**Frame-mounted delta robot cell: product brief**

**Who needs it and why**
- Packing firms that lift goods off a belt by hand and cannot fill the shifts. Each cell is ordered by one customer, for one line.
- The product is a four-axis delta robot, hung in its own floor-standing frame over the customer's belt.

**What it must do**
- Carry 6 kg, tool included, with 200 N downward on the tool flange.
- Make 100 picks a minute, 300 mm across with a 25 mm lift at each end.
- Cover a field 1,000 mm in diameter, from the belt's surface to 250 mm above it, repeating within ±0.05 mm.
- Turn goods ±180° at up to 2,000°/s, with 10 Nm continuous and 15 Nm peak.
- Arrive ready to pick smooth-topped packs up to 0.5 kg. Heavier goods take the customer's tool, on an ISO 9409-1-25-4-M4 flange.

**What it must fit**
- A belt up to 1,200 mm wide, its surface 650 mm above the floor, carrying goods up to 50 mm high through the cell.
- At most 1,900 x 1,900 mm on the floor, 2,300 mm high and 500 kg.
- Our control cabinet: 230 V, 4 kW of drives, 24 V at 2 A, air at 6 bar. The two must part in one move, without tools.

**Use and safety**
- Dry indoor hall; wiped, never hosed.
- Stop category 1 to IEC 60204-1. With the drives off, the load stays up, and an authorised fitter can move it by hand.
- A knock against a box costs no spare parts and at most 10 minutes.

**Volume and cost**
- 25 a year.
- Works cost €25,000 without cabinet; €3,000 for all special tooling.

**Shop and suppliers**
- In house: machining, sheet work, welding, 3D printing, painting and assembly. Suppliers: castings, forgings, mouldings, extrusions, composites, springs, grinding, heat treatment, plating and circuit boards.

## Design

**1. What one pick asks of the machine**

At 100 picks a minute a cycle lasts 0.6 s. I allow 0.25 s for each crossing, with the lifts blended in, and 0.05 s to grip or let go. That asks 4 x 0.3 / 0.25² = 19 m/s², about 2 g, and a top speed of 2.4 m/s. Lifting 6 kg at 2 g takes 6 x 3 x 9.81 = 177 N, so the 200 N on the flange covers it. Everything that travels with the goods costs torque, so the motors stay overhead, on the fixed base.

**2. A frame the belt can pass under**

Goods on the belt reach 700 mm. Four lower rails have their undersides at 723 mm and their tops at 825 mm; a second ring of beams carries the roof at 1,800 mm. The feet leave 1,298 mm between them for the belt.

Unbraced posts with feet free to tilt would sway about 0.16 mm under 200 N (F·L³/12EI for four posts of 101.6 x 4.76 tube). That is three times the repeatability allowed. Rails and 45° knee braces leave free lengths of 711 mm below the rails and 550 mm above them. If the anchors hold the feet upright, the sway follows the sum of their cubes. Rails below the belt, with tops at about 500 mm, would leave 386 and 875 mm, and about 40% more sway. The price is a rail near the low front edge of the field.

A 6.35 mm wall would add about 95 kg and break the 500 kg limit, so the wall is 4.76 mm.

**3. A true robot on an untrue frame**

Machining a welded frame 1.6 m wide is dear, and the cost aim rules it out. The base plate hangs on three M16 bolts instead. Each passes a Ø25 hole between two spherical washer sets, with 0 to 6 mm of slotted shims. A hanger may lean 2° and be 2 mm off sideways without bending the plate.

**4. Arms that clear the rear beam**

The supplied cup's lip lies 107 mm below the platform's ball plane, so that plane works from 757 to 1,007 mm. Shoulders sit 270 mm from the robot's axis at 1,634 mm. With 440 mm arms and 850 mm forearms, the elbow opens to 116° at the farthest point, well short of straight.

With the robot centred, the rear elbow would pass the roof beam by about 2 mm. It hangs 70 mm forward, which leaves over 60 mm. At 100 mm forward, a forearm socket would meet the low front rail 484 mm from the axis, short of the field's 500.

The arm is an I-section truss in 7075 aluminium, 42 mm wide, with 4.5 mm ribs and a 3 mm web. At 160 Nm its flanges see about 8 MPa, so stiffness and mass govern. A solid arm of this outline would weigh 3.9 kg; this one is estimated at 1.4 kg.

**5. Shoulder drives**

- A 1 kW servo motor gives 3.18 x 25 x 0.94 = 74.7 Nm through a two-stage 25:1 planetary reducer, and 224 Nm at peak.
- 6 kg at 2 g asks an estimated 152 Nm at the worst place. The drives limit each shoulder to 160 Nm; the reducer bears 250 Nm.
- A single 10:1 stage would peak near 92 Nm, too little.
- 3,000 rpm gives 720°/s. With the forearm square to the arm, the crossing asks about 2.4 / 0.44 = 5.5 rad/s, or 310°/s; anywhere in the field it stays under 450°/s.
- Eighteen M5 screws on Ø70 hold the arm by friction to about 570 Nm (18 x 6 kN x 0.15 x 35 mm).
- Two Ø20 steel pins in each drive bracket stop the arm at 40° up and 95° down; without them, only the controller would limit it. The arm presses on them with a lever of 50 mm, so the peak of 224 Nm puts 4.5 kN on a pin and bends it at about 200 MPa. A blow at full speed can put in far more, and the pins have no buffers: its force, and what softens it, have to be worked out before it is tested.

**6. Joints that let go**

Rod ends have play, and a knock bends them. I use hardened Ø20 balls in open acetal cups, drawn on by springs: no play, and a side blow knocks the forearm off whole. Two springs of 79 N act at each end of a pair. The cup's wall flares by 3°, so a joint holds about 158 / tan 3° = 3 kN along a straight forearm, and 2.1 kN at the workspace's edge, without friction. Work puts an estimated 0.6 kN in it.

Each forearm is a 22 x 19 carbon tube. Six of them save 0.4 kg over aluminium tubes of the same size.

**7. Turning the tool without carrying its motor**

A motor and gearbox on the platform would add 5.1 kg, nearly the whole payload. They stand on the base plate and drive through two universal joints and a telescopic shaft.

- Over the field the joints stand 718 to 1,089 mm apart; the shaft allows 662 to 1,140 mm. Three 60 mm pillars raise the gearbox. Without them the shortest distance would be 658 mm, below what the shaft allows.
- The joints lean 35° at most; they are rated for 45° and 25 Nm.
- A preloaded ball spline (60 Nm) slides inside a cage of three steel tubes. At 15 Nm each tube carries about 5 Nm, at 13 MPa.
- Three foam buffers catch a platform that has lost its forearms: 3 x 15 J against an estimated 39 J. Dropped from rest over the belt, it lands first: at most 250 mm down, against √(1,140² - 500²) - 718 = 307 mm to the buffers at the field's edge.

**8. Vacuum into a turning spindle**

The spindle runs in two 6003 bearings and ends in the ISO flange. A fixed ring with two lip seals feeds vacuum into it, so the hose never winds up. The Ø34 cup pulls about 49 N (Ø27 at 0.85 bar). Lifting 0.5 kg at 2 g takes 15 N. The crossing's 2 g sideways takes more: 0.5 x (9.81 + 19 / 0.5) = 24 N, if friction is 0.5.

**9. Power off, and one plug**

Every motor has a spring-applied brake. A box on the right front post, 1,040 mm up, has four release buttons that work only while a key switch is on. Brakes and valve draw 4 x 0.42 + 0.04 = 1.72 A. Power, signals and air share one latched connector on the same post. Motor leads are tied openly to the roof, which a dry hall allows.

**How the pieces are made**

- Frame: sawn tube and laser-cut plate in S235, welded and painted. Tubes closed by welding get a 6 mm vent.
- Arms, brackets, base plate, platform: milled from aluminium plate. Dies for 75 arms a year would break the tooling budget. The arm's pocket corners have R3.5 for the cutter.
- Cups, studs, crossbars, spindle: turned; the balls are induction hardened and ground.
- Forearms: bonded in a jig whose two parallel pins set length and direction.
- Bought: motors, reducers, ball spline, universal joints, bearings, buffers, connector, ejector and carbon tube. The springs are coiled to our drawing.

**Assembly and service**

1. Weld and paint the frame; bolt on the hangers.
2. Build the base plate with brackets, stop pins and tool gearbox, hoist it, shim it level, tighten the nuts to 150 Nm.
3. Fit reducers and motors.
4. Spring the forearms in pairs, spread each pair over its arm's balls, and bolt the arm on.
5. Hang the telescopic shaft, then the platform. Brakes hold the arms at 50° down while the cups go over its balls.
6. Wire up. A 6 mm pin through each arm into its bracket sets the encoder at 30° down.
7. In service, a screw behind each cup pushes a worn one out.

**Check against the brief**

- 6 kg at 2 g: missed in continuous work, by estimate. 152 of 160 Nm is a thin margin, still to be tested. With 6 kg aboard both ways at the worst place, 152 Nm for the harder half of each crossing, 0.25 s of each 0.6 s, is already 152 x √(0.25 / 0.6) = 98 Nm root mean square, over the motor's 74.7, and the other halves add to it. A higher ratio is needed; whether 35:1 is enough, with 105 Nm and 514°/s, has to be worked out, rotor inertia included.
- 200 N on the flange: to be tested, with the payload.
- 100 picks a minute: to be tested, once that ratio is settled.
- Field: met. The tightest place is the low front edge: for about the lowest 90 mm, a forearm socket meets the rail at 484 + 30 = 514 mm from the axis, and 500 are needed.
- ±0.05 mm: missed. One arcminute of reducer play is 0.13 mm at the elbow, or ±0.06 mm. The shoulders need reducers preloaded against play; their price and 160 Nm have to be confirmed.
- Tool turn: ±180° and 2,000°/s met, with the motor at 1,667 rpm. 10 and 15 Nm are to be tested at full lean, where the shaft sees up to 15 / cos 35° = 18 Nm. The cage twists about 0.7° at 15 Nm.
- 0.5 kg packs: to be tested on the customer's goods.
- Tool flange: met, with four M4 on Ø25, a Ø16 recess and a Ø4 dowel hole.
- Belt passage: met, with 23 mm over the goods and 1,298 mm between feet for a belt of 1,200.
- Size: 1,698 wide, 1,705 deep over the connector, 2,076 high, which is within 1,900 x 1,900 x 2,300 without guards; to be checked with them.
- Mass: 421 kg by estimate, without guards; to be checked with them.
- Cabinet supply: met, with four 1 kW motors for 230 V, 1.72 of 2 A, and an ejector for 6 bar.
- Parting in one move: to be tested. One latched plug does it. Its contacts are rated 16 A and the motors could peak at 20 A, but the 160 Nm limit holds the shoulder motors to 6.6 x 160 / 74.7 = 14 A, and the tool motor's drive holds it to its rated 6.6 A.
- Stop category 1, holding the load and moving it by hand: to be tested with the cabinet.
- Knock and 10-minute recovery, and wiping: to be tested.
- Works cost and tooling: not costed; both have to be, against €25,000 and €3,000, before release. The unmachined frame, one motor type for all axes, and milled or turned pieces without dies serve them.

Weak spots: the ball joints are unsealed, so their wear stays open until it is tested with the wiping. The open drives rule out hosing, which the brief doesn't ask.

Missed, and not accepted: nothing keeps hands away from the arms. The frame needs interlocked guards; how the guards cover the belt's openings, within the 79 kg left and 1,900 x 1,900 mm of floor, has to be worked out.

**Unguarded arms, and play and overheating in the shoulders**

Neither the guards nor the preloaded reducers are in the model that follows. Both hold up its release: the guards for safety, the reducers for repeatability and, by their ratio, for the motors' heating.

design.py (build123d, millimetres) builds the pieces and their assembly, and ends with product, the parts list, where each made piece names the folder of its shop programs. Its other words: bodies: what moves as one, the first standing still; joins: how the copies of a body hold; joints: a tree, each at 0 in the pose drawn; stops: copies that meet at the end of a range; loops: pins that close a linkage; couples: gears, screws, belts and cables; springs: their two ends; cables: drawn only; order: each copy with the way it comes from, and how far; show: about six seconds of the product at work; yearly: how many are made in a year; spec: the ratings, loads, sizes and flows of such a product; drives: what moves each axis; tools: tool points with their payload. Part 1 of 4:

FILE: design.py
"""Four-axis delta robot, hung in its braced frame."""
import math

from build123d import *


# Frame: welded square tube
FRAME_W, ROOF_Z, RAIL_TOP = 1600, 1800, 825
TUBE, TUBE_WALL, TUBE_R = 101.6, 4.76, 8
BRACE, BRACE_WALL, BRACE_R, BRACE_LEG, BRACE_MITRE = 57.15, 3.18, 5, 425, 45
CARRIER_W, CARRIER_GAP, CROSS_PITCH = 57.15, 400, 267
VENT_D, VENT_IN = 6, 150
FOOT_W, FOOT_T, FOOT_R, ANCHOR_D, ANCHOR_PITCH = 200, 12.7, 12, 14, 155
CAP_W, CAP_T, CAP_R = 96, 4.76, 5
SLEEVE_D, SLEEVE_WALL, SLEEVE_HOLE, WELD_CHAMFER = 19.05, 3, 19.05, 2.5
SHELF_L, SHELF_W, SHELF_T, SHELF_R, SHELF_Z, SHELF_BACK = 170, 80, 4.76, 8, 1000, 37  # it stands on edge, behind the post's middle
SPAN = FRAME_W - 2 * TUBE
POST_AT = (FRAME_W - TUBE) / 2
POST_L = ROOF_Z + TUBE - FOOT_T
BRACE_L = BRACE_LEG / math.sin(math.radians(BRACE_MITRE)) - BRACE
CARRIER_X = (CARRIER_GAP + CARRIER_W) / 2

# Linkage: the robot hangs forward of the middle, so that its rear elbow passes the rear beam, but not so far that the low front rail cuts into its field
ROBOT_Y, SHOULDER_Z, SHOULDER_R = -70, 1634, 270
AZIMUTHS = (210, 330, 90)
ARM_L, FOREARM_L, PAIR, PLATFORM_R = 440, 850, 126, 82
ARM_UP, ARM_DOWN, TOOL_TURN = 40, 95, 180
STOP_D, STOP_L, STOP_AT, STOP_DEEP = 20, 80, 78, 25  # two pins in each bracket stop its arm at these ends
ZERO_PIN_D, ZERO_PIN_AT, ZERO_PIN_DEEP, ZERO_DROOP = 6, 84, 20, 30  # a pin through an arm into its bracket sets the encoder at 30 degrees down
POSE = (125, -187, 1007)  # the middle of the platform's six balls

# Holes and edges
LEAD_IN, DRILL_POINT = 0.5, 140
PITCH = {3: 0.5, 4: 0.7, 5: 0.8, 6: 1, 8: 1.25, 10: 1.5, 12: 1.75, 16: 2}
TAP_DRILL = {3: 2.5, 4: 3.3, 5: 4.2, 6: 5, 8: 6.8, 10: 8.5, 12: 10.2, 16: 14}
CLEAR = {3: 3.4, 4: 4.5, 5: 5.5, 6: 6.6, 8: 9, 10: 11, 12: 13.5, 16: 17.5}
HEAD = {3: (5.5, 2.5), 4: (7, 3), 5: (8.5, 4), 6: (10, 5), 8: (13, 6), 10: (16, 8), 12: (18, 10), 16: (24, 14)}  # ISO 4762: head and key
WASHER = {6: (6.4, 18, 1.6), 12: (13, 24, 2.5), 16: (17, 30, 3)}  # ISO 7089; the M6 is the wide ISO 7093

# Base, along each shoulder's axis from the middle of its arm
BRACKET_R, BRACKET_TOP, BRACKET_Z, BRACKET_T = 95, 100, 35, 38
BRACKET_SCREWS, BRACKET_DOWELS, BRACKET_THREAD = (-80, -44, 44, 80), (-62, 62), 24
DOWEL_D, DOWEL_L, DOWEL_DEEP, DOWEL_TIGHT, DOWEL_SLOT_L = 8, 24, 13, 0.02, 9
PLATE_T, PLATE_NOTCH, PLATE_LOBE, PLATE_NOTCH_R, PLATE_CORNER_R, PLATE_LOBE_R = 19.05, 165, 197, 12, 3, 20
HANGER_R, HANGER_AZIMUTHS = 325, (180, 300, 60)
SPACER_D, SPACER_L, SPACER_RECESS_D, SPACER_PILOT_D, SPACER_PILOT_L, SPACER_SEAT = 60, 20, 47, 30, 2, 2.5
BLOCK_W, BLOCK_H, BLOCK_BOLTS = 69.85, 122, (62, 98)
# The hangers sit on the frame as welded. Each may lean 2 degrees and be 2 off sideways (3.4 at 1 degree) and 3 in height, without bending the base plate.
HANGER_HOLE_D, SHIM_T, SHIM_SLOT, SHIM_TIP_R = 25, 3.04, 18, 2
TILT_WASHER, TILT_R, TILT_SEAT, TILT_MOUTH_D, TILT_SLOPE = (17, 30, 5.3), 22, (19, 44, 7), 26, 30  # spherical washer and seat, DIN 6319 C and G
HANGER_NUT = (24, 14.8)  # ISO 4032 M16
BAR_T, BAR_W, BAR_TAIL, BAR_R, BAR_BOLT_PITCH = 22, 110, 165, 10, 76
SHAFT_HOLE_D, MOUNT_T, MOUNT_LOBE_R = 150, 12.7, 14  # the telescopic shaft swings in this hole, under the tool reducer's mount
PILLAR_D, PILLAR_L, PILLAR_PCD, PILLAR_PILOT_D, PILLAR_PLAY = 24, 60, 184, 14, 0.1
PLATE_Z = SHOULDER_Z + BRACKET_TOP
PLATE_TOP = PLATE_Z + PLATE_T
MOUNT_TOP = PLATE_TOP + PILLAR_L + MOUNT_T
HANGER_Z = ROOF_Z - BAR_T
HANGER_GAP = HANGER_Z - PLATE_TOP
TILT_CENTRE = math.sqrt(TILT_R ** 2 - (TILT_WASHER[0] / 2) ** 2) - TILT_WASHER[2]
TILT_H = TILT_SEAT[2] + TILT_R / math.cos(math.radians(TILT_SLOPE)) - TILT_MOUTH_D / 2 * math.tan(math.radians(TILT_SLOPE)) - TILT_CENTRE
SPACER_FLOOR = HANGER_GAP - SHIM_T - TILT_H
BLOCK_REACH = CARRIER_GAP / 2 - HANGER_R * math.cos(math.radians(60))
BLOCK_Y = HANGER_R * math.sin(math.radians(60))
BAR_REACH = HANGER_R - CARRIER_X

# Upper arm: an I-section, its truss milled from both sides down to a middle web
ARM_W, ARM_HUB_R, ARM_TIP_R, ARM_NOSE = 42, 50, 16, 15
ARM_RIB, ARM_WEB, ARM_POCKET_R = 4.5, 3, 3.5
ARM_NODES = (88, 155, 226, 278, 329, 364, 404)  # the ribs meet the lower and the upper flange in turn
HUB_RECESS_D, HUB_FLOOR, HUB_SCREWS, HUB_PCD = 88, 14, 18, 70
HUB_PILOT_D, HUB_PILOT_DEEP, HUB_DOWEL_D, HUB_DOWEL_AT, HUB_DOWEL_DEEP = 40, 5, 6, 26, 8
CROSSBAR_D, CROSSBAR_COLLAR_D, CROSSBAR_COLLAR_L, SLIP = 20, 25, 4, 0.03

# Ball joints: open cups, drawn onto the balls by springs
BALL_D, BALL_PLAY, BALL_FLAT_D = 20, 0.14, 6  # pressing the cup in takes up half this play
STUD_REACH, STUD_NECK_D, STUD_NECK_END, STUD_COLLAR_D, STUD_COLLAR_L, STUD_FLATS = 20, 9, 11.5, 16, 5, 13
STUD_THREAD, STUD_THREAD_L, STUD_RELIEF_D, STUD_RELIEF_L, STUD_HOLE = 10, 18, 7.7, 3, 20
STUD_NECK_R, STUD_RELIEF_R = 2, 0.5
CUP_D, CUP_FLOOR, CUP_FLARE, CUP_POCKET_D, CUP_POCKET, CUP_TIGHT = 24, 12.5, 3, 7, 10.5, 0.07  # the mouth flares by 3 degrees a side
SOCKET_R, SOCKET_FACE, SOCKET_STEP, SOCKET_NECK_D, SOCKET_NECK_END = 19, 1, 31, 21, 32
SOCKET_COLLAR_D, SOCKET_COLLAR_FROM, SOCKET_COLLAR_TO = 27, 50, 86
SOCKET_SPIGOT_L, SOCKET_BORE_D, SOCKET_BORE_DEEP, BOND_LINE, EJECT_THREAD = 30, 15, 70, 0.1, 5
FOREARM_D, FOREARM_BORE = 22, 19
HOOK_AT, HOOK_D, HOOK_HEAD_D, HOOK_HEAD_T, HOOK_TIP, HOOK_FLOAT = 80, 5, 8, 2, 1.5, 0.1
CLIP_GROOVE_D, CLIP_D, CLIP_T, CLIP_GROOVE_W = 4, 9, 0.7, 0.75  # DIN 6799
LINK_L, LINK_W, LINK_T, LINK_BORE, LINK_EYE_D = 12, 10, 4.76, 5.1, 3.2
SPRING_D, SPRING_WIRE, SPRING_COILS, SPRING_FREE, LOOP_R, LOOP_L = 12, 1.8, 29, 75, 5, 10.5  # 79 N each, and 109 while a cup is lifted over its ball
CUP_LIFT = 14  # a cup clears its ball at 11, or at this on a leaning forearm
CROSSBAR_L = PAIR - 2 * STUD_REACH
FOREARM_TUBE_L = FOREARM_L - 2 * SOCKET_COLLAR_TO
HOOK_PITCH = SOCKET_COLLAR_D + LINK_T + 2 * HOOK_FLOAT
HOOK_GRIP = HOOK_PITCH + LINK_T + 2 * HOOK_FLOAT
HOOK_END = HOOK_GRIP / 2 + CLIP_GROOVE_W + HOOK_TIP
LOOP_SEAT = LOOP_R - math.sqrt((LOOP_R - SPRING_WIRE / 2) ** 2 - (LINK_T / 2 - LEAD_IN) ** 2)
SPRING_L = PAIR - 2 * (LINK_L + LINK_EYE_D / 2 - LOOP_SEAT)

# Platform and tool, from the plane of the balls
PLATFORM_T, PLATFORM_BAR, PLATFORM_WAIST, PLATFORM_WAIST_R, PLATFORM_CORNER_R = 20, 20, 22, 20, 2
WINDOW_FROM, WINDOW_TO, WINDOW_NARROW, WINDOW_WIDE, WINDOW_R = 31, 72, 19, 35, 5
PLATFORM_HUB_D, PLATFORM_HUB_DROP, PLATFORM_LEDGE = 56, 20, 2
BEARING_6003, INNER_LAND_D, OUTER_LAND_D = (17, 35, 10), 21, 31
RETAINER_T, RETAINER_SPIGOT, RETAINER_GAP, RETAINER_PCD, RETAINER_THREAD = 4, 2.2, 0.2, 46, 10
NUT_D, NUT_T, NUT_PITCH = 28, 5, 1  # lock nut KM3, M17 x 1
UNION_D, UNION_END, PORT_Z, PORT_SEAT_D, PORT_SEAT = 32, -42, -33, 11, 1
UNION_TOP, CHAMBER_D, CHAMBER, UNION_SEAL = -18.5, 22, (-37.5, -25), (20, 26, 4)
CHANNEL_D, CHANNEL_W, CHANNEL_RAMP, SEAL_RAMP, CROSS_HOLE_D, PASSAGE_D = 17, 4, 2.5, 1.5, 3, 5
SPINDLE_END, SPINDLE_RELIEF_D, SPINDLE_RELIEF_L = -51, 15.4, 2
FLANGE_D, FLANGE_T, FLANGE_PCD, FLANGE_RECESS_D, FLANGE_RECESS, FLANGE_DOWEL_D = 31.5, 8, 25, 16, 5.5, 4  # tool flange ISO 9409-1-25-4-M4
STEM_FLANGE_D, STEM_FLANGE_T, STEM_PILOT_L, O_RING, O_GROOVE_D, O_GROOVE_W = 36, 4, 5, (13, 1.5), 13.5, 2  # a still seal, squeezed 17%
STEM_D, STEM_L, STEM_BORE, STEM_NECK_D, STEM_BARB_D, STEM_BARB_AT, STEM_TIP = 14, 16, 3.3, 8, 9.4, 8, 12
SUCKER_D, SUCKER_NECK_D, SUCKER_NECK_L, SUCKER_L, SUCKER_WAIST_D, SUCKER_WALL, SUCKER_BORE = 34, 18, 14, 40, 27, 1.6, 6.7
HOSE_D, HOSE_AZIMUTH, BARB_L = 5, 180, 12
RETAINER_Z = PLATFORM_T / 2 + RETAINER_GAP
BEARING_LOW = PLATFORM_LEDGE - PLATFORM_HUB_DROP
BEARING_TOP = RETAINER_Z - RETAINER_SPIGOT
BEARING_HIGH = BEARING_TOP - BEARING_6003[2]
BEARING_GAP = BEARING_HIGH - BEARING_LOW - BEARING_6003[2]

# Telescopic shaft, from the middle of its upper universal joint downward: a cage of three tubes carries the nut of a ball spline
TOOL_SHAFT_L, JOINT_RISE = 33, 50
YOKE_D, YOKE_L, YOKE_ROOT, YOKE_GAP, YOKE_EAR, YOKE_BORE, STUB_L, TRUNNION_D = 32, 34, 17, 18.4, 13, 14, 16, 8
YOKE_SLIT, YOKE_BAND, YOKE_SCREW_AT = 1.5, 13, (5, 11.5, 27.5)
KEY_W, KEY_L, KEY_SEAT, KEY_WAY = 5, 14, 3, 2.3  # DIN 6885
DISC_D, CAGE_END, ROD_D, GUIDE_R = 52, 625, 15.875, 17.5
DISC_T, DISC_RECESS_D, DISC_RECESS, ROD_WALL, PEG_L, PEG_BORE = 8, 12.7, 4, 1.2, 20, 8
SPLINE_D, SPLINE_BALL_D, SPLINE_BALL_PCD, SPLINE_NUT_D, SPLINE_NUT_L = 16, 2.4, 16.6, 31, 50  # ball spline, size 16
SPLINE_FLANGE_D, SPLINE_FLANGE_T, SPLINE_PCD, SPLINE_COUNTERBORE, SPLINE_THREAD = 51, 7, 40, (8, 4.4), 11
HOUSING_L, HOUSING_WEB, HOUSING_HOLE_D = 47, 3.5, 18
SLIDER_T, SLIDER_BORE, SLIDER_PLAY, SLIDER_THREAD, SLIDER_PIN_HOLE, SLIDE_ROD_L = 8, 10, 0.6, 12, 5, 594
BUFFER_D, BUFFER_T, BUFFER_STUD, BUFFER_R = 15, 8, 6, 18.5  # at the stroke's upper end
DROP_D, DROP_L, DROP_BORE, DROP_PIN_D, DROP_PIN_L, DROP_PIN_DEEP = 18, 35, 3.8, 4, 40, 8  # the buffers at its lower end, and their pins
JOINT_Z = MOUNT_TOP - TOOL_SHAFT_L + STUB_L - YOKE_L
GUIDE_FROM = YOKE_L + DISC_T
HOUSING_AT = CAGE_END - SPLINE_FLANGE_T - HOUSING_L
GUIDE_L = HOUSING_AT - GUIDE_FROM
PEG_D = ROD_D - 2 * (ROD_WALL + BOND_LINE)

# Arm reducer: two planetary stages of 5:1, flange output; along the shoulder's axis
GEAR_NOSE_D, GEAR_NOSE_Z, GEAR_FLANGE_D, GEAR_FLANGE_T, GEAR_BODY_D, GEAR_BODY_END, GEAR_COVER_T = 120, 27, 158, 14, 130, 141, 14
GEAR_SCREWS, GEAR_PCD, GEAR_THREAD, GEAR_COVER_PCD = 8, 144, 14, 116
OUTPUT_D, OUTPUT_THREAD, OUTPUT_SEAL, BEARING_32915, OUTPUT_BEARINGS = 85, 13, (85, 105, 8), (75, 105, 20), (40, 64)
STAGE, SUN_D, RING_GEAR_D, PLANET_PIN_D, TOOTH_GAP = 5, 24, 96, 14, 0.2  # gears at their pitch circles
STAGE_2, CARRIER_1, STAGE_1 = (94, 114), (116, 122), (123, 137)
ADAPTER_W, ADAPTER_L, ADAPTER_BORE, BEARING_6005 = 86, 54, 52, (25, 47, 12)
CLAMP_D, CLAMP_FROM, CLAMP_TO, CLAMP_SCREW_AT, CLAMP_SLIT, ACCESS_D = 42, -38, -7, (15, -16), 2, 10  # from the motor's flange
GEAR_FLANGE_Z = BRACKET_Z + BRACKET_T
MOTOR_Z = GEAR_BODY_END + ADAPTER_L

# Tool reducer: one planetary stage of 5:1, standing on its mount
TOOL_GEAR_D, TOOL_GEAR_L, TOOL_PILOT_D, TOOL_PILOT_L, TOOL_PCD, TOOL_THREAD = 64, 46, 40, 3, 52, 13
TOOL_BEARINGS, TOOL_STAGE, TOOL_SUN_D, TOOL_RING_D, TOOL_PIN_D = (0, 13), (31, 43), 12, 48, 7
TOOL_MOTOR_Z = TOOL_GEAR_L + ADAPTER_L

# Servo motor, 80 mm frame: pilot 70, four holes on 90, shaft 19; from its flange backward
MOTOR_W, MOTOR_PILOT_D, MOTOR_PILOT_L, MOTOR_PCD, MOTOR_SHAFT_D, MOTOR_SHAFT_L, MOTOR_GROOVE_R = 80, 70, 3, 90, 19, 35, 6.5
MOTOR_FLANGE_T, MOTOR_STATOR_END, MOTOR_BRAKE_END, MOTOR_L = 12, 70, 120, 150
STATOR_D, STATOR_BORE, STATOR_STACK, STATOR_SLOTS, SLOT_AT, SLOT_D, AIR_GAP = 72, 42, (21, 61), 12, 28, 10, 0.5
BEARING_6004, BEARING_6002, BRAKE_DISC, BRAKE_COIL, CODE_DISC_Z, ENCODER_BOARD_Z = (20, 42, 12), (15, 32, 9), (85, 90), (90.2, 116), 128, 134
SOCKET_H = 8
PLUGS = {"Power": (20, 34, -10, 84), "Brake": (12, 24, 12, 106), "Encoder": (16, 26, 0, 135)}  # diameter, length, across, along

# Brake release box, on the back of the right front post; vacuum ejector, connector and earthing
BOX_Z, BOX_W, BOX_L, BOX_H, BOX_R, BOX_WALL, BOX_FLOOR, BOX_POST, BOX_POCKET_R = 1040, 100, 160, 45, 6, 4, 3, 11, 6
BOX_LEDGE, BOX_RIB, BOX_HOLES, LID_T, LID_SCREW_IN, BOX_THREAD = 9, 8, (50, 80), 1.9, 5.5, 8
BOARD_X, BOARD_W, BOARD_L, BOARD_T, BOARD_R, BOARD_HOLES, BOARD_HOLE_D = -15, 54, 132, 1.6, 2, (45, 124), 3.2
GLAND_Z, GLAND_PITCH, GLAND_SPACING, TERMINAL_H = 22, 1.5, 21, 3.6
BUTTON_PITCH, BUTTON_THREAD, BUTTON_HOLE, SWITCH_DEEP, LUG_DEEP = 22, 7, 7.2, 14, 19
LOCK_THREAD, LOCK_FLATS, LOCK_PLAY, HEADER_X, HEADER_ASIDE, HEADER_PITCH = 12, 10.7, 0.2, -30, 10, 2.5
EJECTOR_AT, EJECTOR_L, EJECTOR_W, EJECTOR_H, EJECTOR_SCREW_PITCH, EJECTOR_THREAD = (-128, -25), 56, 24, 22, 44, 10
HOOD_L, HOOD_W, HOOD_H, HOOD_BASE_H, HOOD_HOLES, HOOD_FOOT_T, HOOD_X = 94, 44, 62, 77, (105, 45), 5, 72  # size 16B, surface housing
ENTRY_L, ENTRY_W, ENTRY_T, ENTRY_RIM, ENTRY_ROW, ENTRY_POWER_PITCH, ENTRY_SIGNAL_PITCH = 80, 34, 12, 3, 8, 16, 12
POWER_D, SIGNAL_D, BRAKE_LEAD_D, VALVE_LEAD_D, AIR_D, WIRE_D = 9, 6, 5, 4, 8, 1.5
EARTH_ON_PLATE, EARTH_ON_SHELF, EARTH_THREAD, EARTH_EXIT_Z, EARTH_D = (-145, 75), (80, -18), 8, 50, 4
LUG_D, LUG_T, LUG_L, LUG_BARREL_D, LUG_BARREL_L = 10, 1, 20, 5.6, 9
BUNDLE_D, BUNDLE_SAG, BUNDLE_TIE_Y, BRACE_TIE_AT, TIE_W, TIE_T = 34, 20, -440, 190, 7.6, 1.2
LEADS_D, LEFT_TIES_Y, RIGHT_TIES_Y, CROSS_TIE_X = 16, (-165, -260), (120, -70), 130  # one motor's three leads
HOSE_TIES, ARM_TIE_AT, HOSE_TIE_W = (150, 425, 700), 250, 3.6

UP = (Align.CENTER, Align.CENTER, Align.MIN)
DOWN = (Align.CENTER, Align.CENTER, Align.MAX)


def polar(radius, degrees):
    return radius * math.cos(math.radians(degrees)), radius * math.sin(math.radians(degrees))


def circle_of(diameter, count, start=0):
    return [polar(diameter / 2, start + 360 * k / count) for k in range(count)]


def grid_of(x, y):
    return [(a * x / 2, b * y / 2) for a, b in ((-1, -1), (1, -1), (1, 1), (-1, 1))]


def facing(at, normal):
    """The place of a hole or screw whose mouth looks along the normal."""
    return Plane(origin=at, z_dir=normal).location


def lobes(points):
    """Points given outward and toward the motor of one arm, repeated for all three."""
    return [(u * math.cos(a) + m * math.sin(a), u * math.sin(a) - m * math.cos(a), *rest)
            for a in map(math.radians, sorted(AZIMUTHS, reverse=True)) for u, m, *rest in points]


def rounded(points):
    """A sketch through corners (x, y, radius)."""
    with BuildSketch() as sketch:
        with BuildLine():
            Polyline(*[p[:2] for p in points], close=True)
        make_face()
        for x, y, radius in points:
            if radius:
                fillet(sketch.vertices().sort_by_distance((x, y, 0))[0], radius)
    return sketch.sketch


class Turned(BasePartObject):
    """A profile of (diameter, z), turned about Z."""

    def __init__(self, *profile, mode=Mode.ADD):
        face = Face(Wire.make_polygon([(d / 2, 0, z) for d, z in profile]))
        super().__init__(Solid.revolve(face, 360, Axis.Z), mode=mode)


class Ring(Turned):
    def __init__(self, bore, outside, z0, z1, mode=Mode.ADD):
        super().__init__((bore, z0), (outside, z0), (outside, z1), (bore, z1), mode=mode)


def point_of(d):
    return d / 2 / math.tan(math.radians(DRILL_POINT / 2))


def drilled_for(size, thread):
    """A blind thread's hole runs on by three pitches."""
    return math.ceil(thread + 3 * PITCH[size])


class Bore(Turned):
    """A hole down from z = 0 with a lead-in; flat at the bottom, or left by the drill."""

    def __init__(self, d, depth, lead=LEAD_IN, drilled=False):
        mouth = [(d + 2 * lead, 0), (d, -lead)] if lead else [(d, 0)]
        super().__init__((0, 0), *mouth, (d, -depth), (0, -depth - drilled * point_of(d)), mode=Mode.SUBTRACT)


class Tapped(Turned):
    """A blind thread down from z = 0."""

    def __init__(self, size, thread):
        core, depth = TAP_DRILL[size], drilled_for(size, thread)
        super().__init__((0, 0), (size, 0), (size, -thread), (core, -thread), (core, -depth), (0, -depth - point_of(core)), mode=Mode.SUBTRACT)


# ---------------------------------------------------------------- frame

def tube_section(w, h, wall, r):
    with BuildSketch() as section:
        RectangleRounded(w, h, r)
        RectangleRounded(w - 2 * wall, h - 2 * wall, r - wall, mode=Mode.SUBTRACT)
    return section.sketch


def vented_tube(w, length):
    """Roof tube or post along Z from 0, with a vent for the welding in its +Y wall."""
    with BuildPart() as tube:
        extrude(tube_section(w, TUBE, TUBE_WALL, TUBE_R), length)
        with Locations(facing((0, TUBE / 2, VENT_IN), (0, 1, 0))):
            Bore(VENT_D, 2 * TUBE_WALL, 0)
    return tube.part


def make_post():
    return vented_tube(TUBE, POST_L)


def make_box_post():
    """The right front post; the brake box is screwed to its back."""
    with BuildPart() as post:
        add(vented_tube(TUBE, POST_L))
        with Locations(*[facing((x, TUBE / 2, BOX_Z - FOOT_T + z), (0, 1, 0)) for x, z in grid_of(*BOX_HOLES)]):
            Bore(4, 2 * TUBE_WALL, 0)
    return post.part


def make_beam():
    return vented_tube(TUBE, SPAN)


def make_cross_carrier():
    return vented_tube(CARRIER_W, CARRIER_GAP)


LEFT_SLEEVES = [SPAN / 2 - ROBOT_Y + s * BAR_BOLT_PITCH / 2 for s in (-1, 1)]
EARTH_ON_CARRIER = (CARRIER_W / 2, 0, SPAN / 2 - ROBOT_Y - EARTH_ON_PLATE[1])
RIGHT_SLEEVES = [(HANGER_Z + h - ROOF_Z - TUBE / 2, SPAN / 2 - ROBOT_Y + s * BLOCK_Y) for s in (-1, 1) for h in BLOCK_BOLTS]


def make_left_carrier():
    with BuildPart() as carrier:
        add(vented_tube(CARRIER_W, SPAN))
        with Locations(*[facing((0, s * TUBE / 2, z), (0, s, 0)) for z in LEFT_SLEEVES for s in (-1, 1)]):
            Bore(SLEEVE_HOLE, TUBE / 2, WELD_CHAMFER)
        with Locations(facing(EARTH_ON_CARRIER, (1, 0, 0))):
            Bore(5, 2 * TUBE_WALL, 0)
    return carrier.part


def make_right_carrier():
    with BuildPart() as carrier:
        add(vented_tube(CARRIER_W, SPAN))
        with Locations(*[facing((s * CARRIER_W / 2, y, z), (s, 0, 0)) for y, z in RIGHT_SLEEVES for s in (-1, 1)]):
            Bore(SLEEVE_HOLE, CARRIER_W / 2, WELD_CHAMFER)
    return carrier.part


def make_knee_brace():
    with BuildPart() as brace:
        extrude(tube_section(BRACE, BRACE, BRACE_WALL, BRACE_R), BRACE_L / 2 + BRACE, both=True)
        for end in (-1, 1):
            across, along = polar(1, BRACE_MITRE)
            split(bisect_by=Plane((0, 0, end * BRACE_L / 2), z_dir=(across, 0, end * along)), keep=Keep.BOTTOM)
        with Locations(facing((BRACE / 2, 0, 0), (1, 0, 0))):
            Bore(VENT_D, 2 * BRACE_WALL, 0)
    return brace.part


def make_foot_plate():
    with BuildPart() as foot:
        with BuildSketch():
            RectangleRounded(FOOT_W, FOOT_W, FOOT_R)
            with Locations(*grid_of(ANCHOR_PITCH, ANCHOR_PITCH)):
                Circle(ANCHOR_D / 2, mode=Mode.SUBTRACT)
        extrude(amount=FOOT_T)
    return foot.part


def make_post_cap():
    with BuildPart() as cap:
        with BuildSketch():
            RectangleRounded(CAP_W, CAP_W, CAP_R)
        extrude(amount=CAP_T)
    return cap.part


def crush_sleeve(length):
    with BuildPart() as sleeve:
        Ring(SLEEVE_D - 2 * SLEEVE_WALL, SLEEVE_D, 0, length)
    return sleeve.part


def make_long_sleeve():
    return crush_sleeve(TUBE)


def make_short_sleeve():
    return crush_sleeve(CARRIER_W)


def make_connector_shelf():
    """Its end at x = SHELF_L - HOOD_X is welded to the post; the origin lies behind the connector."""
    with BuildPart() as shelf:
        with BuildSketch():
            add(rounded([(-HOOD_X, -SHELF_W / 2, SHELF_R), (SHELF_L - HOOD_X, -SHELF_W / 2, 0), (SHELF_L - HOOD_X, SHELF_W / 2, 0), (-HOOD_X, SHELF_W / 2, SHELF_R)]))
        extrude(amount=SHELF_T)
        with Locations(*grid_of(*HOOD_HOLES), EARTH_ON_SHELF):
            Hole(5 / 2)
    return shelf.part


# ---------------------------------------------------------------- base

def bar_outline():
    nose = SPACER_D / 2
    return rounded([(-nose, -nose, BAR_R), (BAR_REACH - nose, -BAR_W / 2, BAR_R), (BAR_TAIL, -BAR_W / 2, BAR_R),
                    (BAR_TAIL, BAR_W / 2, BAR_R), (BAR_REACH - nose, BAR_W / 2, BAR_R), (-nose, nose, BAR_R)])


def make_hanger_bar():
    """Reaches out from under the left carrier; the origin is the hanging bolt."""
    with BuildPart() as bar:
        extrude(bar_outline(), BAR_T)
        Hole(HANGER_HOLE_D / 2)
        with Locations(*[(BAR_REACH, s * BAR_BOLT_PITCH / 2) for s in (-1, 1)]):
            Hole(12 / 2)
    return bar.part


def make_hanger_block():
    """Bolted to the right carrier's inner face; the origin is the hanging bolt."""
    with BuildPart() as block:
        with Locations((BLOCK_REACH - BLOCK_W / 2, 0, 0)):
            Box(BLOCK_W, BLOCK_W, BLOCK_H, align=UP)
        Hole(HANGER_HOLE_D / 2)
        with Locations(*[facing((BLOCK_REACH, 0, z), (1, 0, 0)) for z in BLOCK_BOLTS]):
            Bore(12, BLOCK_REACH, 0)
    return block.part


def make_spacer():
    """A spherical washer and its seat lie in its recess; its rim stands clear of the shims."""
    with BuildPart() as spacer:
        Cylinder(SPACER_D / 2, SPACER_L, align=UP)
        chamfer(spacer.edges().filter_by(GeomType.CIRCLE), LEAD_IN)
        Cylinder(SPACER_PILOT_D / 2 - 0.1, SPACER_PILOT_L, align=DOWN)
        chamfer(spacer.edges().sort_by(Axis.Z)[0], LEAD_IN)
        with Locations((0, 0, SPACER_L)):
            Bore(SPACER_RECESS_D, SPACER_L - SPACER_FLOOR)
        Hole(CLEAR[16] / 2)
    return spacer.part


def make_hanger_shim():
    """Slides in round the slackened bolt; its slot opens toward +X."""
    with BuildPart() as shim:
        with BuildSketch() as outline:
            Circle(SPACER_D / 2)
            with Locations((SPACER_D / 2, 0)):
                SlotCenterToCenter(SPACER_D, SHIM_SLOT, mode=Mode.SUBTRACT)
            fillet(outline.vertices().group_by(Axis.X)[-1], SHIM_TIP_R)
        extrude(amount=SHIM_T)
    return shim.part


BRACKET_MID = BRACKET_Z + BRACKET_T / 2
PLATE_SCREWS = lobes([(SHOULDER_R + u, BRACKET_MID) for u in BRACKET_SCREWS])
PLATE_DOWELS = lobes([(SHOULDER_R + u, BRACKET_MID) for u in BRACKET_DOWELS])
DOWEL_HOLES, DOWEL_SLOTS = PLATE_DOWELS[::2], PLATE_DOWELS[1::2]
PLATE_HANGERS = [polar(HANGER_R, a) for a in HANGER_AZIMUTHS]
TOOL_SCREWS = circle_of(TOOL_PCD, 4, 45)
PILLARS = circle_of(PILLAR_PCD, 3)
EJECTOR_SCREWS = [(EJECTOR_AT[0] + s * EJECTOR_SCREW_PITCH / 2, EJECTOR_AT[1]) for s in (-1, 1)]


def plate_outline():
    return rounded(lobes([(PLATE_NOTCH, BRACKET_Z, PLATE_NOTCH_R), (SHOULDER_R + BRACKET_R, BRACKET_Z, PLATE_CORNER_R), (SHOULDER_R + BRACKET_R, PLATE_LOBE, PLATE_LOBE_R)]))


def dowel_slots():
    """A bracket's inner dowel sets its place; the outer one stands in a slot, and sets only its direction."""
    with BuildSketch() as slots:
        for hole, slot in zip(DOWEL_HOLES, DOWEL_SLOTS):
            with Locations(Plane(origin=slot, x_dir=Vector(slot) - Vector(hole))):
                SlotOverall(DOWEL_SLOT_L, DOWEL_D)
    return slots.sketch


def make_base_plate():
    """Three lobes, each over one drive; its top face is z = 0."""
    with BuildPart() as plate:
        extrude(plate_outline(), PLATE_T, dir=(0, 0, -1))
        extrude(dowel_slots(), PLATE_T, dir=(0, 0, -1), mode=Mode.SUBTRACT)
        chamfer(plate.faces().sort_by(Axis.Z)[-1].inner_wires().edges(), LEAD_IN)
        Bore(SHAFT_HOLE_D, PLATE_T)
        with Locations(*PILLARS):
            Bore(PILLAR_PILOT_D, SPACER_SEAT)
            Hole(8 / 2)
        with Locations(*PLATE_SCREWS):
            Hole(CLEAR[10] / 2)
        with Locations(*DOWEL_HOLES):
            Bore(DOWEL_D, PLATE_T)
        with Locations(*PLATE_HANGERS):
            Bore(SPACER_PILOT_D, SPACER_SEAT)
            Hole(CLEAR[16] / 2)
        with Locations(EARTH_ON_PLATE):
            Tapped(5, EARTH_THREAD)
        with Locations(*EJECTOR_SCREWS):
            Tapped(4, EJECTOR_THREAD)
    return plate.part


def make_pillar():
    pilot = PILLAR_PILOT_D - PILLAR_PLAY
    with BuildPart() as pillar:
        Cylinder(PILLAR_D / 2, PILLAR_L, align=UP)
        chamfer(pillar.edges().filter_by(GeomType.CIRCLE), LEAD_IN)
        Ring(0, pilot, -SPACER_PILOT_L, PILLAR_L + SPACER_PILOT_L)
        chamfer([pillar.edges().sort_by(Axis.Z)[k] for k in (0, -1)], LEAD_IN)
        Hole(CLEAR[8] / 2)
    return pillar.part


def mount_outline():
    with BuildSketch() as outline:
        add(belt_round([(x, y, MOUNT_LOBE_R) for x, y in PILLARS]))
    return outline.sketch


def make_reducer_mount():
    """Stands on three pillars, so that the telescopic shaft has room for its stroke; the tool reducer bears on z = 0."""
    with BuildPart() as mount:
        extrude(mount_outline(), MOUNT_T, dir=(0, 0, -1))
        Bore(TOOL_PILOT_D, MOUNT_T)
        with Locations(*TOOL_SCREWS):
            Hole(CLEAR[5] / 2)
        with Locations(*PILLARS):
            Hole(CLEAR[8] / 2)
        with Locations(*[facing((x, y, -MOUNT_T), (0, 0, -1)) for x, y in PILLARS]):
            Bore(PILLAR_PILOT_D, SPACER_SEAT)
    return mount.part


GEAR_HOLES = circle_of(GEAR_PCD, GEAR_SCREWS, 180 / GEAR_SCREWS)
BRACKET_ZERO = polar(ZERO_PIN_AT, -ZERO_DROOP)
ARM_TAPER = math.asin((ARM_HUB_R - ARM_TIP_R) / ARM_L)
STOP_LEAD = 90 - math.degrees(ARM_TAPER + math.acos((ARM_HUB_R + STOP_D / 2) / STOP_AT))  # from the arm's middle line to a pin that touches its edge
ARM_STOPS = [polar(STOP_AT, -ARM_DOWN - STOP_LEAD), polar(STOP_AT, ARM_UP + STOP_LEAD)]


def bracket_outline():
    with BuildSketch() as outline:
        Circle(BRACKET_R)
        Rectangle(2 * BRACKET_R, BRACKET_TOP, align=(Align.CENTER, Align.MIN))
    return outline.sketch


def make_drive_bracket():
    """The reducer's flange bears on z = 0."""
    with BuildPart() as bracket:
        extrude(bracket_outline(), BRACKET_T, dir=(0, 0, -1))
        Bore(GEAR_NOSE_D, BRACKET_T)
        with Locations(*GEAR_HOLES):
            Tapped(6, GEAR_THREAD)
        with Locations(*[facing((u, BRACKET_TOP, -BRACKET_T / 2), (0, 1, 0)) for u in BRACKET_SCREWS]):
            Tapped(10, BRACKET_THREAD)
        with Locations(*[facing((u, BRACKET_TOP, -BRACKET_T / 2), (0, 1, 0)) for u in BRACKET_DOWELS]):
            Bore(DOWEL_D - DOWEL_TIGHT, DOWEL_DEEP, drilled=True)
        with Locations(facing((*BRACKET_ZERO, -BRACKET_T), (0, 0, -1))):
            Bore(ZERO_PIN_D, ZERO_PIN_DEEP, drilled=True)
        with Locations(*[facing((x, y, -BRACKET_T), (0, 0, -1)) for x, y in ARM_STOPS]):
            Bore(STOP_D - DOWEL_TIGHT, STOP_DEEP, drilled=True)
    return bracket.part


# ---------------------------------------------------------------- arms

HUB_HOLES = circle_of(HUB_PCD, HUB_SCREWS, 180 / HUB_SCREWS)


def arm_edge(x, inset=0):
    """Half the arm's depth at x."""
    return (ARM_HUB_R - inset - x * math.sin(ARM_TAPER)) / math.cos(ARM_TAPER)


def arm_outline():
    hub, tip = ARM_HUB_R * math.sin(ARM_TAPER), ARM_L + ARM_TIP_R * math.sin(ARM_TAPER)
    nose = math.sqrt(ARM_TIP_R ** 2 - ARM_NOSE ** 2)
    with BuildSketch() as outline:
        with BuildLine():
            ThreePointArc((hub, arm_edge(hub)), (-ARM_HUB_R, 0), (hub, -arm_edge(hub)))
            Line((hub, -arm_edge(hub)), (tip, -arm_edge(tip)))
            RadiusArc((tip, -arm_edge(tip)), (ARM_L + ARM_NOSE, -nose), -ARM_TIP_R)
            Line((ARM_L + ARM_NOSE, -nose), (ARM_L + ARM_NOSE, nose))
            RadiusArc((ARM_L + ARM_NOSE, nose), (tip, arm_edge(tip)), -ARM_TIP_R)
            Line((tip, arm_edge(tip)), (hub, arm_edge(hub)))
        make_face()
    return outline.sketch


def arm_pockets():
    """The bays of the truss: one against the hub, then triangles."""
    nodes = [(x, (1 if k % 2 else -1) * arm_edge(x, ARM_RIB / 2)) for k, x in enumerate(ARM_NODES)]
    root = arm_edge(0, ARM_RIB / 2)
    bays = [[(0, root), (0, -root), *nodes[:2]], *[nodes[k:k + 3][::-1 if k % 2 == 0 else 1] for k in range(len(nodes) - 2)]]
    with BuildSketch() as pockets:
        for bay in bays:
            add(Face(Wire.make_polygon(bay).offset_2d(-ARM_RIB / 2, Kind.INTERSECTION)))
        Circle(ARM_HUB_R, mode=Mode.SUBTRACT)
        fillet([v for v in pockets.vertices() if abs(v.Y) > 1], ARM_POCKET_R)
    return pockets.sketch


def make_upper_arm():
    """The face at +Z bears on the reducer's output flange."""
    deep = (ARM_W - ARM_WEB) / 2
    with BuildPart() as arm:
        extrude(arm_outline(), ARM_W / 2, both=True)
        for side in (-1, 1):
            extrude(arm_pockets().moved(Pos(0, 0, side * ARM_WEB / 2)), deep, dir=(0, 0, side), mode=Mode.SUBTRACT)
        with Locations(facing((0, 0, -ARM_W / 2), (0, 0, -1))):
            Bore(HUB_RECESS_D, ARM_W - HUB_FLOOR)
        with Locations(*HUB_HOLES):
            Hole(CLEAR[5] / 2)
        with Locations((0, 0, ARM_W / 2)):
            Bore(HUB_PILOT_D, HUB_PILOT_DEEP)
        with Locations((HUB_DOWEL_AT, 0, ARM_W / 2)):
            Bore(HUB_DOWEL_D - DOWEL_TIGHT, HUB_DOWEL_DEEP, drilled=True)
        with Locations((ZERO_PIN_AT, 0)):
            Hole(ZERO_PIN_D / 2)
        with Locations((ARM_L, 0, ARM_W / 2)):
            Bore(CROSSBAR_D, ARM_W)
        with Locations(facing((ARM_L + ARM_NOSE, 0, 0), (1, 0, 0))):
            Bore(CLEAR[5], ARM_NOSE, 0)
    return arm.part


def make_crossbar():
    with BuildPart() as bar:
        Cylinder((CROSSBAR_D - SLIP) / 2, CROSSBAR_L)
        chamfer(bar.edges().filter_by(GeomType.CIRCLE), LEAD_IN)
        Ring(0, CROSSBAR_COLLAR_D, ARM_W / 2, ARM_W / 2 + CROSSBAR_COLLAR_L)
        with Locations(*[facing((0, 0, s * CROSSBAR_L / 2), (0, 0, s)) for s in (-1, 1)]):
            Tapped(STUD_THREAD, STUD_HOLE)
        Cylinder(5 / 2, CROSSBAR_D, rotation=(0, 90, 0), mode=Mode.SUBTRACT)
    return bar.part


def thread_end(shoulder, length):
    """Profile of the stud's end along +Z from its shoulder: relief, thread, lead-in."""
    relief, lead = shoulder + STUD_RELIEF_L, (STUD_THREAD - STUD_RELIEF_D) / 2
    return [(STUD_RELIEF_D, shoulder), (STUD_RELIEF_D, relief), (STUD_THREAD, relief), (STUD_THREAD, shoulder + length - lead), (STUD_RELIEF_D, shoulder + length), (0, shoulder + length)]


BALL_TOP = math.sqrt(BALL_D ** 2 - BALL_FLAT_D ** 2) / 2


def make_ball_stud():
    """The origin is the middle of the ball. It bends to and fro at every pick, so its neck and its thread's relief are rounded."""
    with BuildPart() as stud:
        Sphere(BALL_D / 2)
        split(bisect_by=Plane.XY.offset(-BALL_TOP))
        Turned((0, 0), (STUD_NECK_D, 0), (STUD_NECK_D, STUD_NECK_END), (STUD_COLLAR_D, STUD_REACH - STUD_COLLAR_L), (STUD_COLLAR_D, STUD_REACH), *thread_end(STUD_REACH, STUD_THREAD_L))
        for d, radius in ((STUD_NECK_D, STUD_NECK_R), (STUD_RELIEF_D, STUD_RELIEF_R)):
            fillet([edge for edge in stud.edges().filter_by(GeomType.CIRCLE) if math.isclose(edge.radius, d / 2)], radius)
        with Locations(*[(0, s * (STUD_FLATS + STUD_COLLAR_D) / 2, STUD_NECK_END) for s in (-1, 1)]):
            Box(STUD_COLLAR_D, STUD_COLLAR_D, STUD_REACH - STUD_NECK_END, align=UP, mode=Mode.SUBTRACT)
    return stud.part


def make_socket_fitting():
    """The origin is the middle of the ball; the tube lies along +Z, the cup opens toward +X."""
    spigot, end = FOREARM_BORE - 2 * BOND_LINE, SOCKET_COLLAR_TO + SOCKET_SPIGOT_L
    with BuildPart() as socket:
        Sphere(SOCKET_R)
        Turned((0, 0), (SOCKET_NECK_D, 0), (SOCKET_NECK_D, SOCKET_NECK_END), (SOCKET_COLLAR_D, SOCKET_COLLAR_FROM), (SOCKET_COLLAR_D, SOCKET_COLLAR_TO - 2 * LEAD_IN),
               (SOCKET_COLLAR_D - 4 * LEAD_IN, SOCKET_COLLAR_TO), (spigot, SOCKET_COLLAR_TO), (spigot, end - LEAD_IN), (spigot - 2 * LEAD_IN, end), (0, end))
        with Locations((SOCKET_FACE, 0, SOCKET_STEP)):
            Box(SOCKET_R, 3 * SOCKET_R, 3 * SOCKET_R, align=(Align.MIN, Align.CENTER, Align.MAX), mode=Mode.SUBTRACT)
        with Locations(facing((SOCKET_FACE, 0, 0), (1, 0, 0))):
            Bore(CUP_D, SOCKET_FACE + CUP_FLOOR)
            Bore(EJECT_THREAD, 2 * SOCKET_R, 0)  # a screw in this thread pushes a worn cup out
        with Locations((0, 0, end)):
            Bore(SOCKET_BORE_D, SOCKET_BORE_DEEP, 0, drilled=True)
        with Locations((0, 0, HOOK_AT)):
            Cylinder(HOOK_D / 2, SOCKET_COLLAR_D, rotation=(90, 0, 0), mode=Mode.SUBTRACT)
    return socket.part


SEAT_R = (BALL_D + BALL_PLAY) / 2


def cup_mouth():
    """From the rim down: a lead-in, then a cone that runs into the ball's seat at a tangent."""
    radius, under = polar(SEAT_R, CUP_FLARE)
    widest = 2 * (radius + (SOCKET_FACE - LEAD_IN + under) * math.tan(math.radians(CUP_FLARE)))
    return [(widest + 2 * LEAD_IN, SOCKET_FACE), (widest, SOCKET_FACE - LEAD_IN), (2 * radius, -under)]


def make_cup():
    """Reaches past the ball's equator, so that the ball never bears on its rim. It has no lip: a side blow to the forearm still knocks it off."""
    # Under its two springs it holds 2.9 kN along the forearm, and 2.1 kN at the workspace's edge, without friction.
    # 6 kg at 2 g puts 0.6 kN in a forearm at most, and all three motors at their peak 1.3 kN (2.0 with the load's middle 100 under the flange).
    mouth = [(d / 2, z) for d, z in cup_mouth()]
    with BuildPart() as cup:
        Ring(0, CUP_D + CUP_TIGHT, -CUP_FLOOR, SOCKET_FACE)
        chamfer(cup.faces().sort_by(Axis.Z)[0].outer_wire().edges(), LEAD_IN)
        with BuildSketch(Plane.XZ):
            with BuildLine():
                Polyline((0, -SEAT_R), (0, SOCKET_FACE), *mouth)
                RadiusArc(mouth[-1], (0, -SEAT_R), SEAT_R)
            make_face()
        revolve(axis=Axis.Z, mode=Mode.SUBTRACT)
        Bore(CUP_POCKET_D, CUP_POCKET, 0)  # holds grease; the floor under it is closed, for the ejector screw to push on
    return cup.part


def spring_pin_profile():
    """From the tip to the top of the head."""
    d, neck = HOOK_D - SLIP, -HOOK_GRIP / 2
    return [(d - 2 * LEAD_IN, HOOK_END), (d, HOOK_END - LEAD_IN), (d, neck), (HOOK_HEAD_D, neck), (HOOK_HEAD_D, neck - HOOK_HEAD_T + LEAD_IN), (HOOK_HEAD_D - 2 * LEAD_IN, neck - HOOK_HEAD_T)]


def make_spring_pin():
    """Its head and its clip keep a link on each side of the socket."""
    profile = spring_pin_profile()
    with BuildPart() as pin:
        Turned((0, HOOK_END), *profile, (0, profile[-1][1]))
        Ring(CLIP_GROOVE_D, 2 * HOOK_D, HOOK_GRIP / 2, HOOK_GRIP / 2 + CLIP_GROOVE_W, mode=Mode.SUBTRACT)
    return pin.part


def make_spring_link():
    """Swings on the pin, so that the spring's hook lies still in its eye; the eye lies toward the other tube, so that the pull keeps the forearm from rolling."""
    with BuildPart() as link:
        with BuildSketch():
            with Locations((LINK_L / 2, 0)):
                SlotCenterToCenter(LINK_L, LINK_W)
        extrude(amount=LINK_T)
        Hole(LINK_BORE / 2)
        with Locations((LINK_L, 0, LINK_T), facing((LINK_L, 0, 0), (0, 0, -1))):
            Bore(LINK_EYE_D, LINK_T)
    return link.part


def make_spring():
    """The hook at each end lies in the XZ plane, and is open toward +X by more than a link's thickness."""
    with BuildPart() as spring:
        with Locations((0, 0, LOOP_R)):
            Torus(LOOP_R, SPRING_WIRE / 2, major_angle=180, rotation=(-90, 0, 0), align=None)
        with Locations((-LOOP_R, 0, LOOP_R)):
            Cylinder(SPRING_WIRE / 2, LOOP_L - LOOP_R + SPRING_WIRE, align=UP)
        split(bisect_by=Plane.XY)  # the fitted length runs between the hooks' centre lines
        mirror(about=Plane.XY.offset(SPRING_L / 2))
        Ring(SPRING_D - 2 * SPRING_WIRE, SPRING_D, LOOP_L, SPRING_L - LOOP_L)
    return spring.part


def make_forearm_tube():
    with BuildPart() as tube:
        Ring(FOREARM_BORE, FOREARM_D, 0, FOREARM_TUBE_L)
    return tube.part


# ---------------------------------------------------------------- platform and tool

PLATFORM_ZERO = polar(PLATFORM_R, AZIMUTHS[2])
FLANGE_HOLES, FLANGE_DOWEL = circle_of(FLANGE_PCD, 4, 45), (FLANGE_PCD / 2, 0)
RETAINER_SCREWS, UNION_SCREWS = circle_of(RETAINER_PCD, 3, 90), circle_of(RETAINER_PCD, 3, 90 - HOSE_AZIMUTH)
PLATFORM_STUDS = [(Vector(*polar(PLATFORM_R, a)) + Vector(*polar(s * CROSSBAR_L / 2, a - 90)), Vector(*polar(s, a - 90))) for a in AZIMUTHS for s in (-1, 1)]

def platform_outline():
    inner, outer, half = PLATFORM_R - PLATFORM_BAR / 2, PLATFORM_R + PLATFORM_BAR / 2, CROSSBAR_L / 2
    return rounded(lobes([(inner, -half, PLATFORM_CORNER_R), (outer, -half, PLATFORM_CORNER_R), (outer, half, PLATFORM_CORNER_R), (inner, half, PLATFORM_CORNER_R),
                          (*polar(PLATFORM_WAIST, 60), PLATFORM_WAIST_R)]))


def platform_windows():
    corners = lobes([(WINDOW_FROM, -WINDOW_NARROW, WINDOW_R), (WINDOW_TO, -WINDOW_WIDE, WINDOW_R), (WINDOW_TO, WINDOW_WIDE, WINDOW_R), (WINDOW_FROM, WINDOW_NARROW, WINDOW_R)])
    return [rounded(corners[k:k + 4]) for k in range(0, len(corners), 4)]


def make_platform():
    with BuildPart() as platform:
        extrude(platform_outline(), PLATFORM_T / 2, both=True)
        for window in platform_windows():
            extrude(window, PLATFORM_T, both=True, mode=Mode.SUBTRACT)
        Cylinder(PLATFORM_HUB_D / 2, PLATFORM_HUB_DROP, align=DOWN)
        with Locations((0, 0, PLATFORM_T / 2)):
            Bore(BEARING_6003[1], PLATFORM_T / 2 - BEARING_LOW)
            with Locations(*RETAINER_SCREWS):
                Tapped(4, RETAINER_THREAD)
        with Locations(facing((0, 0, -PLATFORM_HUB_DROP), (0, 0, -1))):
            Bore(OUTER_LAND_D, 2 * PLATFORM_LEDGE)
        with Locations(PLATFORM_ZERO):
            Hole(ZERO_PIN_D / 2)  # a gauge arm on the tool flange is pinned here to set the fourth encoder
        with Locations(*[facing((x, y, -PLATFORM_HUB_DROP), (0, 0, -1)) for x, y in RETAINER_SCREWS]):
            Tapped(4, RETAINER_THREAD)
        with Locations(*[facing(at, out) for at, out in PLATFORM_STUDS]):
            Tapped(STUD_THREAD, STUD_HOLE)
    return platform.part


def make_bearing_retainer():
    """Stands just clear of the platform, and clamps both outer rings and their spacer onto the ledge."""
    with BuildPart() as retainer:
        Cylinder(PLATFORM_HUB_D / 2, RETAINER_T, align=UP)
        Cylinder(BEARING_6003[1] / 2 - 0.1, RETAINER_SPIGOT, align=DOWN)
        chamfer([retainer.edges().sort_by(Axis.Z)[k] for k in (0, -1)], LEAD_IN)
        Hole(OUTER_LAND_D / 2)
        with Locations(*RETAINER_SCREWS):
            Hole(CLEAR[4] / 2)
    return retainer.part


def union_bore():
    """From the top down: a seal's seat, the chamber, the other seal's seat."""
    seat, (low, high) = UNION_SEAL[1], CHAMBER
    return [(seat + 2 * LEAD_IN, UNION_TOP), (seat, UNION_TOP - LEAD_IN), (seat, high), (CHAMBER_D, high),
            (CHAMBER_D, low), (seat, low), (seat, UNION_END + LEAD_IN), (seat + 2 * LEAD_IN, UNION_END)]


def union_outside():
    """From the top down."""
    spigot, under = OUTER_LAND_D - SLIP, -PLATFORM_HUB_DROP - RETAINER_T
    return [(spigot - 2 * LEAD_IN, UNION_TOP), (spigot, UNION_TOP - LEAD_IN), (spigot, -PLATFORM_HUB_DROP), (PLATFORM_HUB_D, -PLATFORM_HUB_DROP), (PLATFORM_HUB_D, under + LEAD_IN),
            (PLATFORM_HUB_D - 2 * LEAD_IN, under), (UNION_D, under), (UNION_D, UNION_END + LEAD_IN), (UNION_D - 2 * LEAD_IN, UNION_END)]


def make_vacuum_ring():
    """Leads the vacuum into the turning spindle between two lip seals, so that the hose stands still; its port looks along +X."""
    with BuildPart() as ring:
        Turned(*union_outside(), *union_bore()[::-1])
        with Locations(*UNION_SCREWS):
            Hole(CLEAR[4] / 2)
        with Locations(facing((UNION_D / 2, 0, PORT_Z), (1, 0, 0))):
            Bore(PORT_SEAT_D, PORT_SEAT, 0)
            Bore(5, UNION_D / 2, 0)
    return ring.part


def make_union_seal():
    """Its back, at z = 0, faces the vacuum, so that the air presses the lip on; it is packed with food-grade grease."""
    bore, outside, width = UNION_SEAL
    with BuildPart() as seal:
        Turned((bore + 1, 0), (outside + 0.1, 0), (outside + 0.1, width), (outside - 2, width), (outside - 2, 1), (bore + 2.6, 1),
               (bore + 1.6, width - 0.4), (bore + 0.4, width - 0.4), (bore - 0.4, width - 1))
    return seal.part


def make_o_ring():
    with BuildPart() as ring:
        Torus(sum(O_RING) / 2, O_RING[1] / 2)
    return ring.part


INNER_SPACER, OUTER_SPACER = (BEARING_6003[0] + 0.1, INNER_LAND_D), (OUTER_LAND_D, BEARING_6003[1] - 0.1)


def make_bearing_spacer():
    """Ground to one length with the outer spacer, so that neither the nut nor the retainer loads the balls."""
    with BuildPart() as ring:
        Ring(*INNER_SPACER, 0, BEARING_GAP)
    return ring.part


def make_outer_spacer():
    with BuildPart() as ring:
        Ring(*OUTER_SPACER, 0, BEARING_GAP)
    return ring.part


def make_shaft_key():
    """Lies in a stub about the Z axis, on its -Y side."""
    with BuildPart() as key:
        with BuildSketch(Plane.XZ.offset(YOKE_BORE / 2 - KEY_SEAT)):
            SlotOverall(KEY_L, KEY_W, rotation=90)
        extrude(amount=KEY_W)
    return key.part


def keyseat(z, side):
    """The room of a key whose middle is at z, on that side along Y."""
    return Pos(0, 0, z) * Rot(0, 0, 90 + 90 * side) * make_shaft_key()


STUB_D = YOKE_BORE - SLIP
SPINDLE_SHOULDER = JOINT_RISE - YOKE_L
SPINDLE_RELIEF_AT = BEARING_TOP - SPINDLE_RELIEF_L + LEAD_IN
FLANGE_BACK = SPINDLE_END + FLANGE_T
PASSAGE_L = PORT_Z + CHANNEL_W / 2 - SPINDLE_END


def channel_profile():
    """From the top down; its ramps let a seal's lip pass unharmed."""
    high, low = PORT_Z + CHANNEL_W / 2, PORT_Z - CHANNEL_W / 2
    return [(UNION_SEAL[0], high + CHANNEL_RAMP), (CHANNEL_D, high), (CHANNEL_D, low), (UNION_SEAL[0], low - CHANNEL_RAMP)]


def make_spindle():
    """Ends in the tool flange. The vacuum enters at the channel between the seals, and leaves by the flange's recess."""
    journal, land, top = BEARING_6003[0], UNION_SEAL[0], SPINDLE_SHOULDER + STUB_L
    with BuildPart() as spindle:
        Turned((0, top), (STUB_D - 2 * LEAD_IN, top), (STUB_D, top - LEAD_IN), (STUB_D, SPINDLE_SHOULDER), (journal - 2 * LEAD_IN, SPINDLE_SHOULDER), (journal, SPINDLE_SHOULDER - LEAD_IN),
               (journal, BEARING_LOW), (land - 2 * LEAD_IN, BEARING_LOW), (land, BEARING_LOW - SEAL_RAMP), *channel_profile(), (land, FLANGE_BACK),
               (FLANGE_D, FLANGE_BACK), (FLANGE_D, SPINDLE_END + LEAD_IN), (FLANGE_D - 2 * LEAD_IN, SPINDLE_END), (0, SPINDLE_END))
        Ring(SPINDLE_RELIEF_D, land, SPINDLE_RELIEF_AT, SPINDLE_RELIEF_AT + SPINDLE_RELIEF_L, mode=Mode.SUBTRACT)
        add(keyseat(SPINDLE_SHOULDER + STUB_L / 2, 1), mode=Mode.SUBTRACT)
        with Locations(facing((0, 0, SPINDLE_END), (0, 0, -1))):
            Bore(FLANGE_RECESS_D, FLANGE_RECESS)
            Bore(PASSAGE_D, PASSAGE_L, 0, drilled=True)
        with Locations(*FLANGE_HOLES):
            Hole(4 / 2)
        with Locations(FLANGE_DOWEL):
            Hole(FLANGE_DOWEL_D / 2)
        with Locations((0, 0, PORT_Z)):
            Cylinder(CROSS_HOLE_D / 2, FLANGE_D, rotation=(90, 0, 0), mode=Mode.SUBTRACT)
    return spindle.part


STEM_PILOT_D = FLANGE_RECESS_D - SLIP
O_GROOVE = ((STEM_PILOT_L - O_GROOVE_W) / 2, (STEM_PILOT_L + O_GROOVE_W) / 2)


def make_cup_stem():
    """Bears on the tool flange at z = 0, with a pilot, a dowel and four screws; the vacuum passes through it."""
    tip, barb = -STEM_L - STEM_TIP, -STEM_L - STEM_BARB_AT
    with BuildPart() as stem:
        Turned((0, tip), (STEM_NECK_D - 1, tip), (STEM_BARB_D, barb - 1), (STEM_BARB_D, barb), (STEM_NECK_D, barb), (STEM_NECK_D, -STEM_L), (STEM_D, -STEM_L), (STEM_D, -STEM_FLANGE_T),
               (STEM_FLANGE_D, -STEM_FLANGE_T), (STEM_FLANGE_D, 0), (STEM_PILOT_D, 0), (STEM_PILOT_D, STEM_PILOT_L - LEAD_IN), (STEM_PILOT_D - 2 * LEAD_IN, STEM_PILOT_L), (0, STEM_PILOT_L))
        Ring(O_GROOVE_D, STEM_FLANGE_D, *O_GROOVE, mode=Mode.SUBTRACT)
        Hole(STEM_BORE / 2)
        with Locations(*FLANGE_HOLES):
            Hole(CLEAR[4] / 2)
        with Locations(FLANGE_DOWEL):
            Hole((FLANGE_DOWEL_D - DOWEL_TIGHT) / 2)
    return stem.part
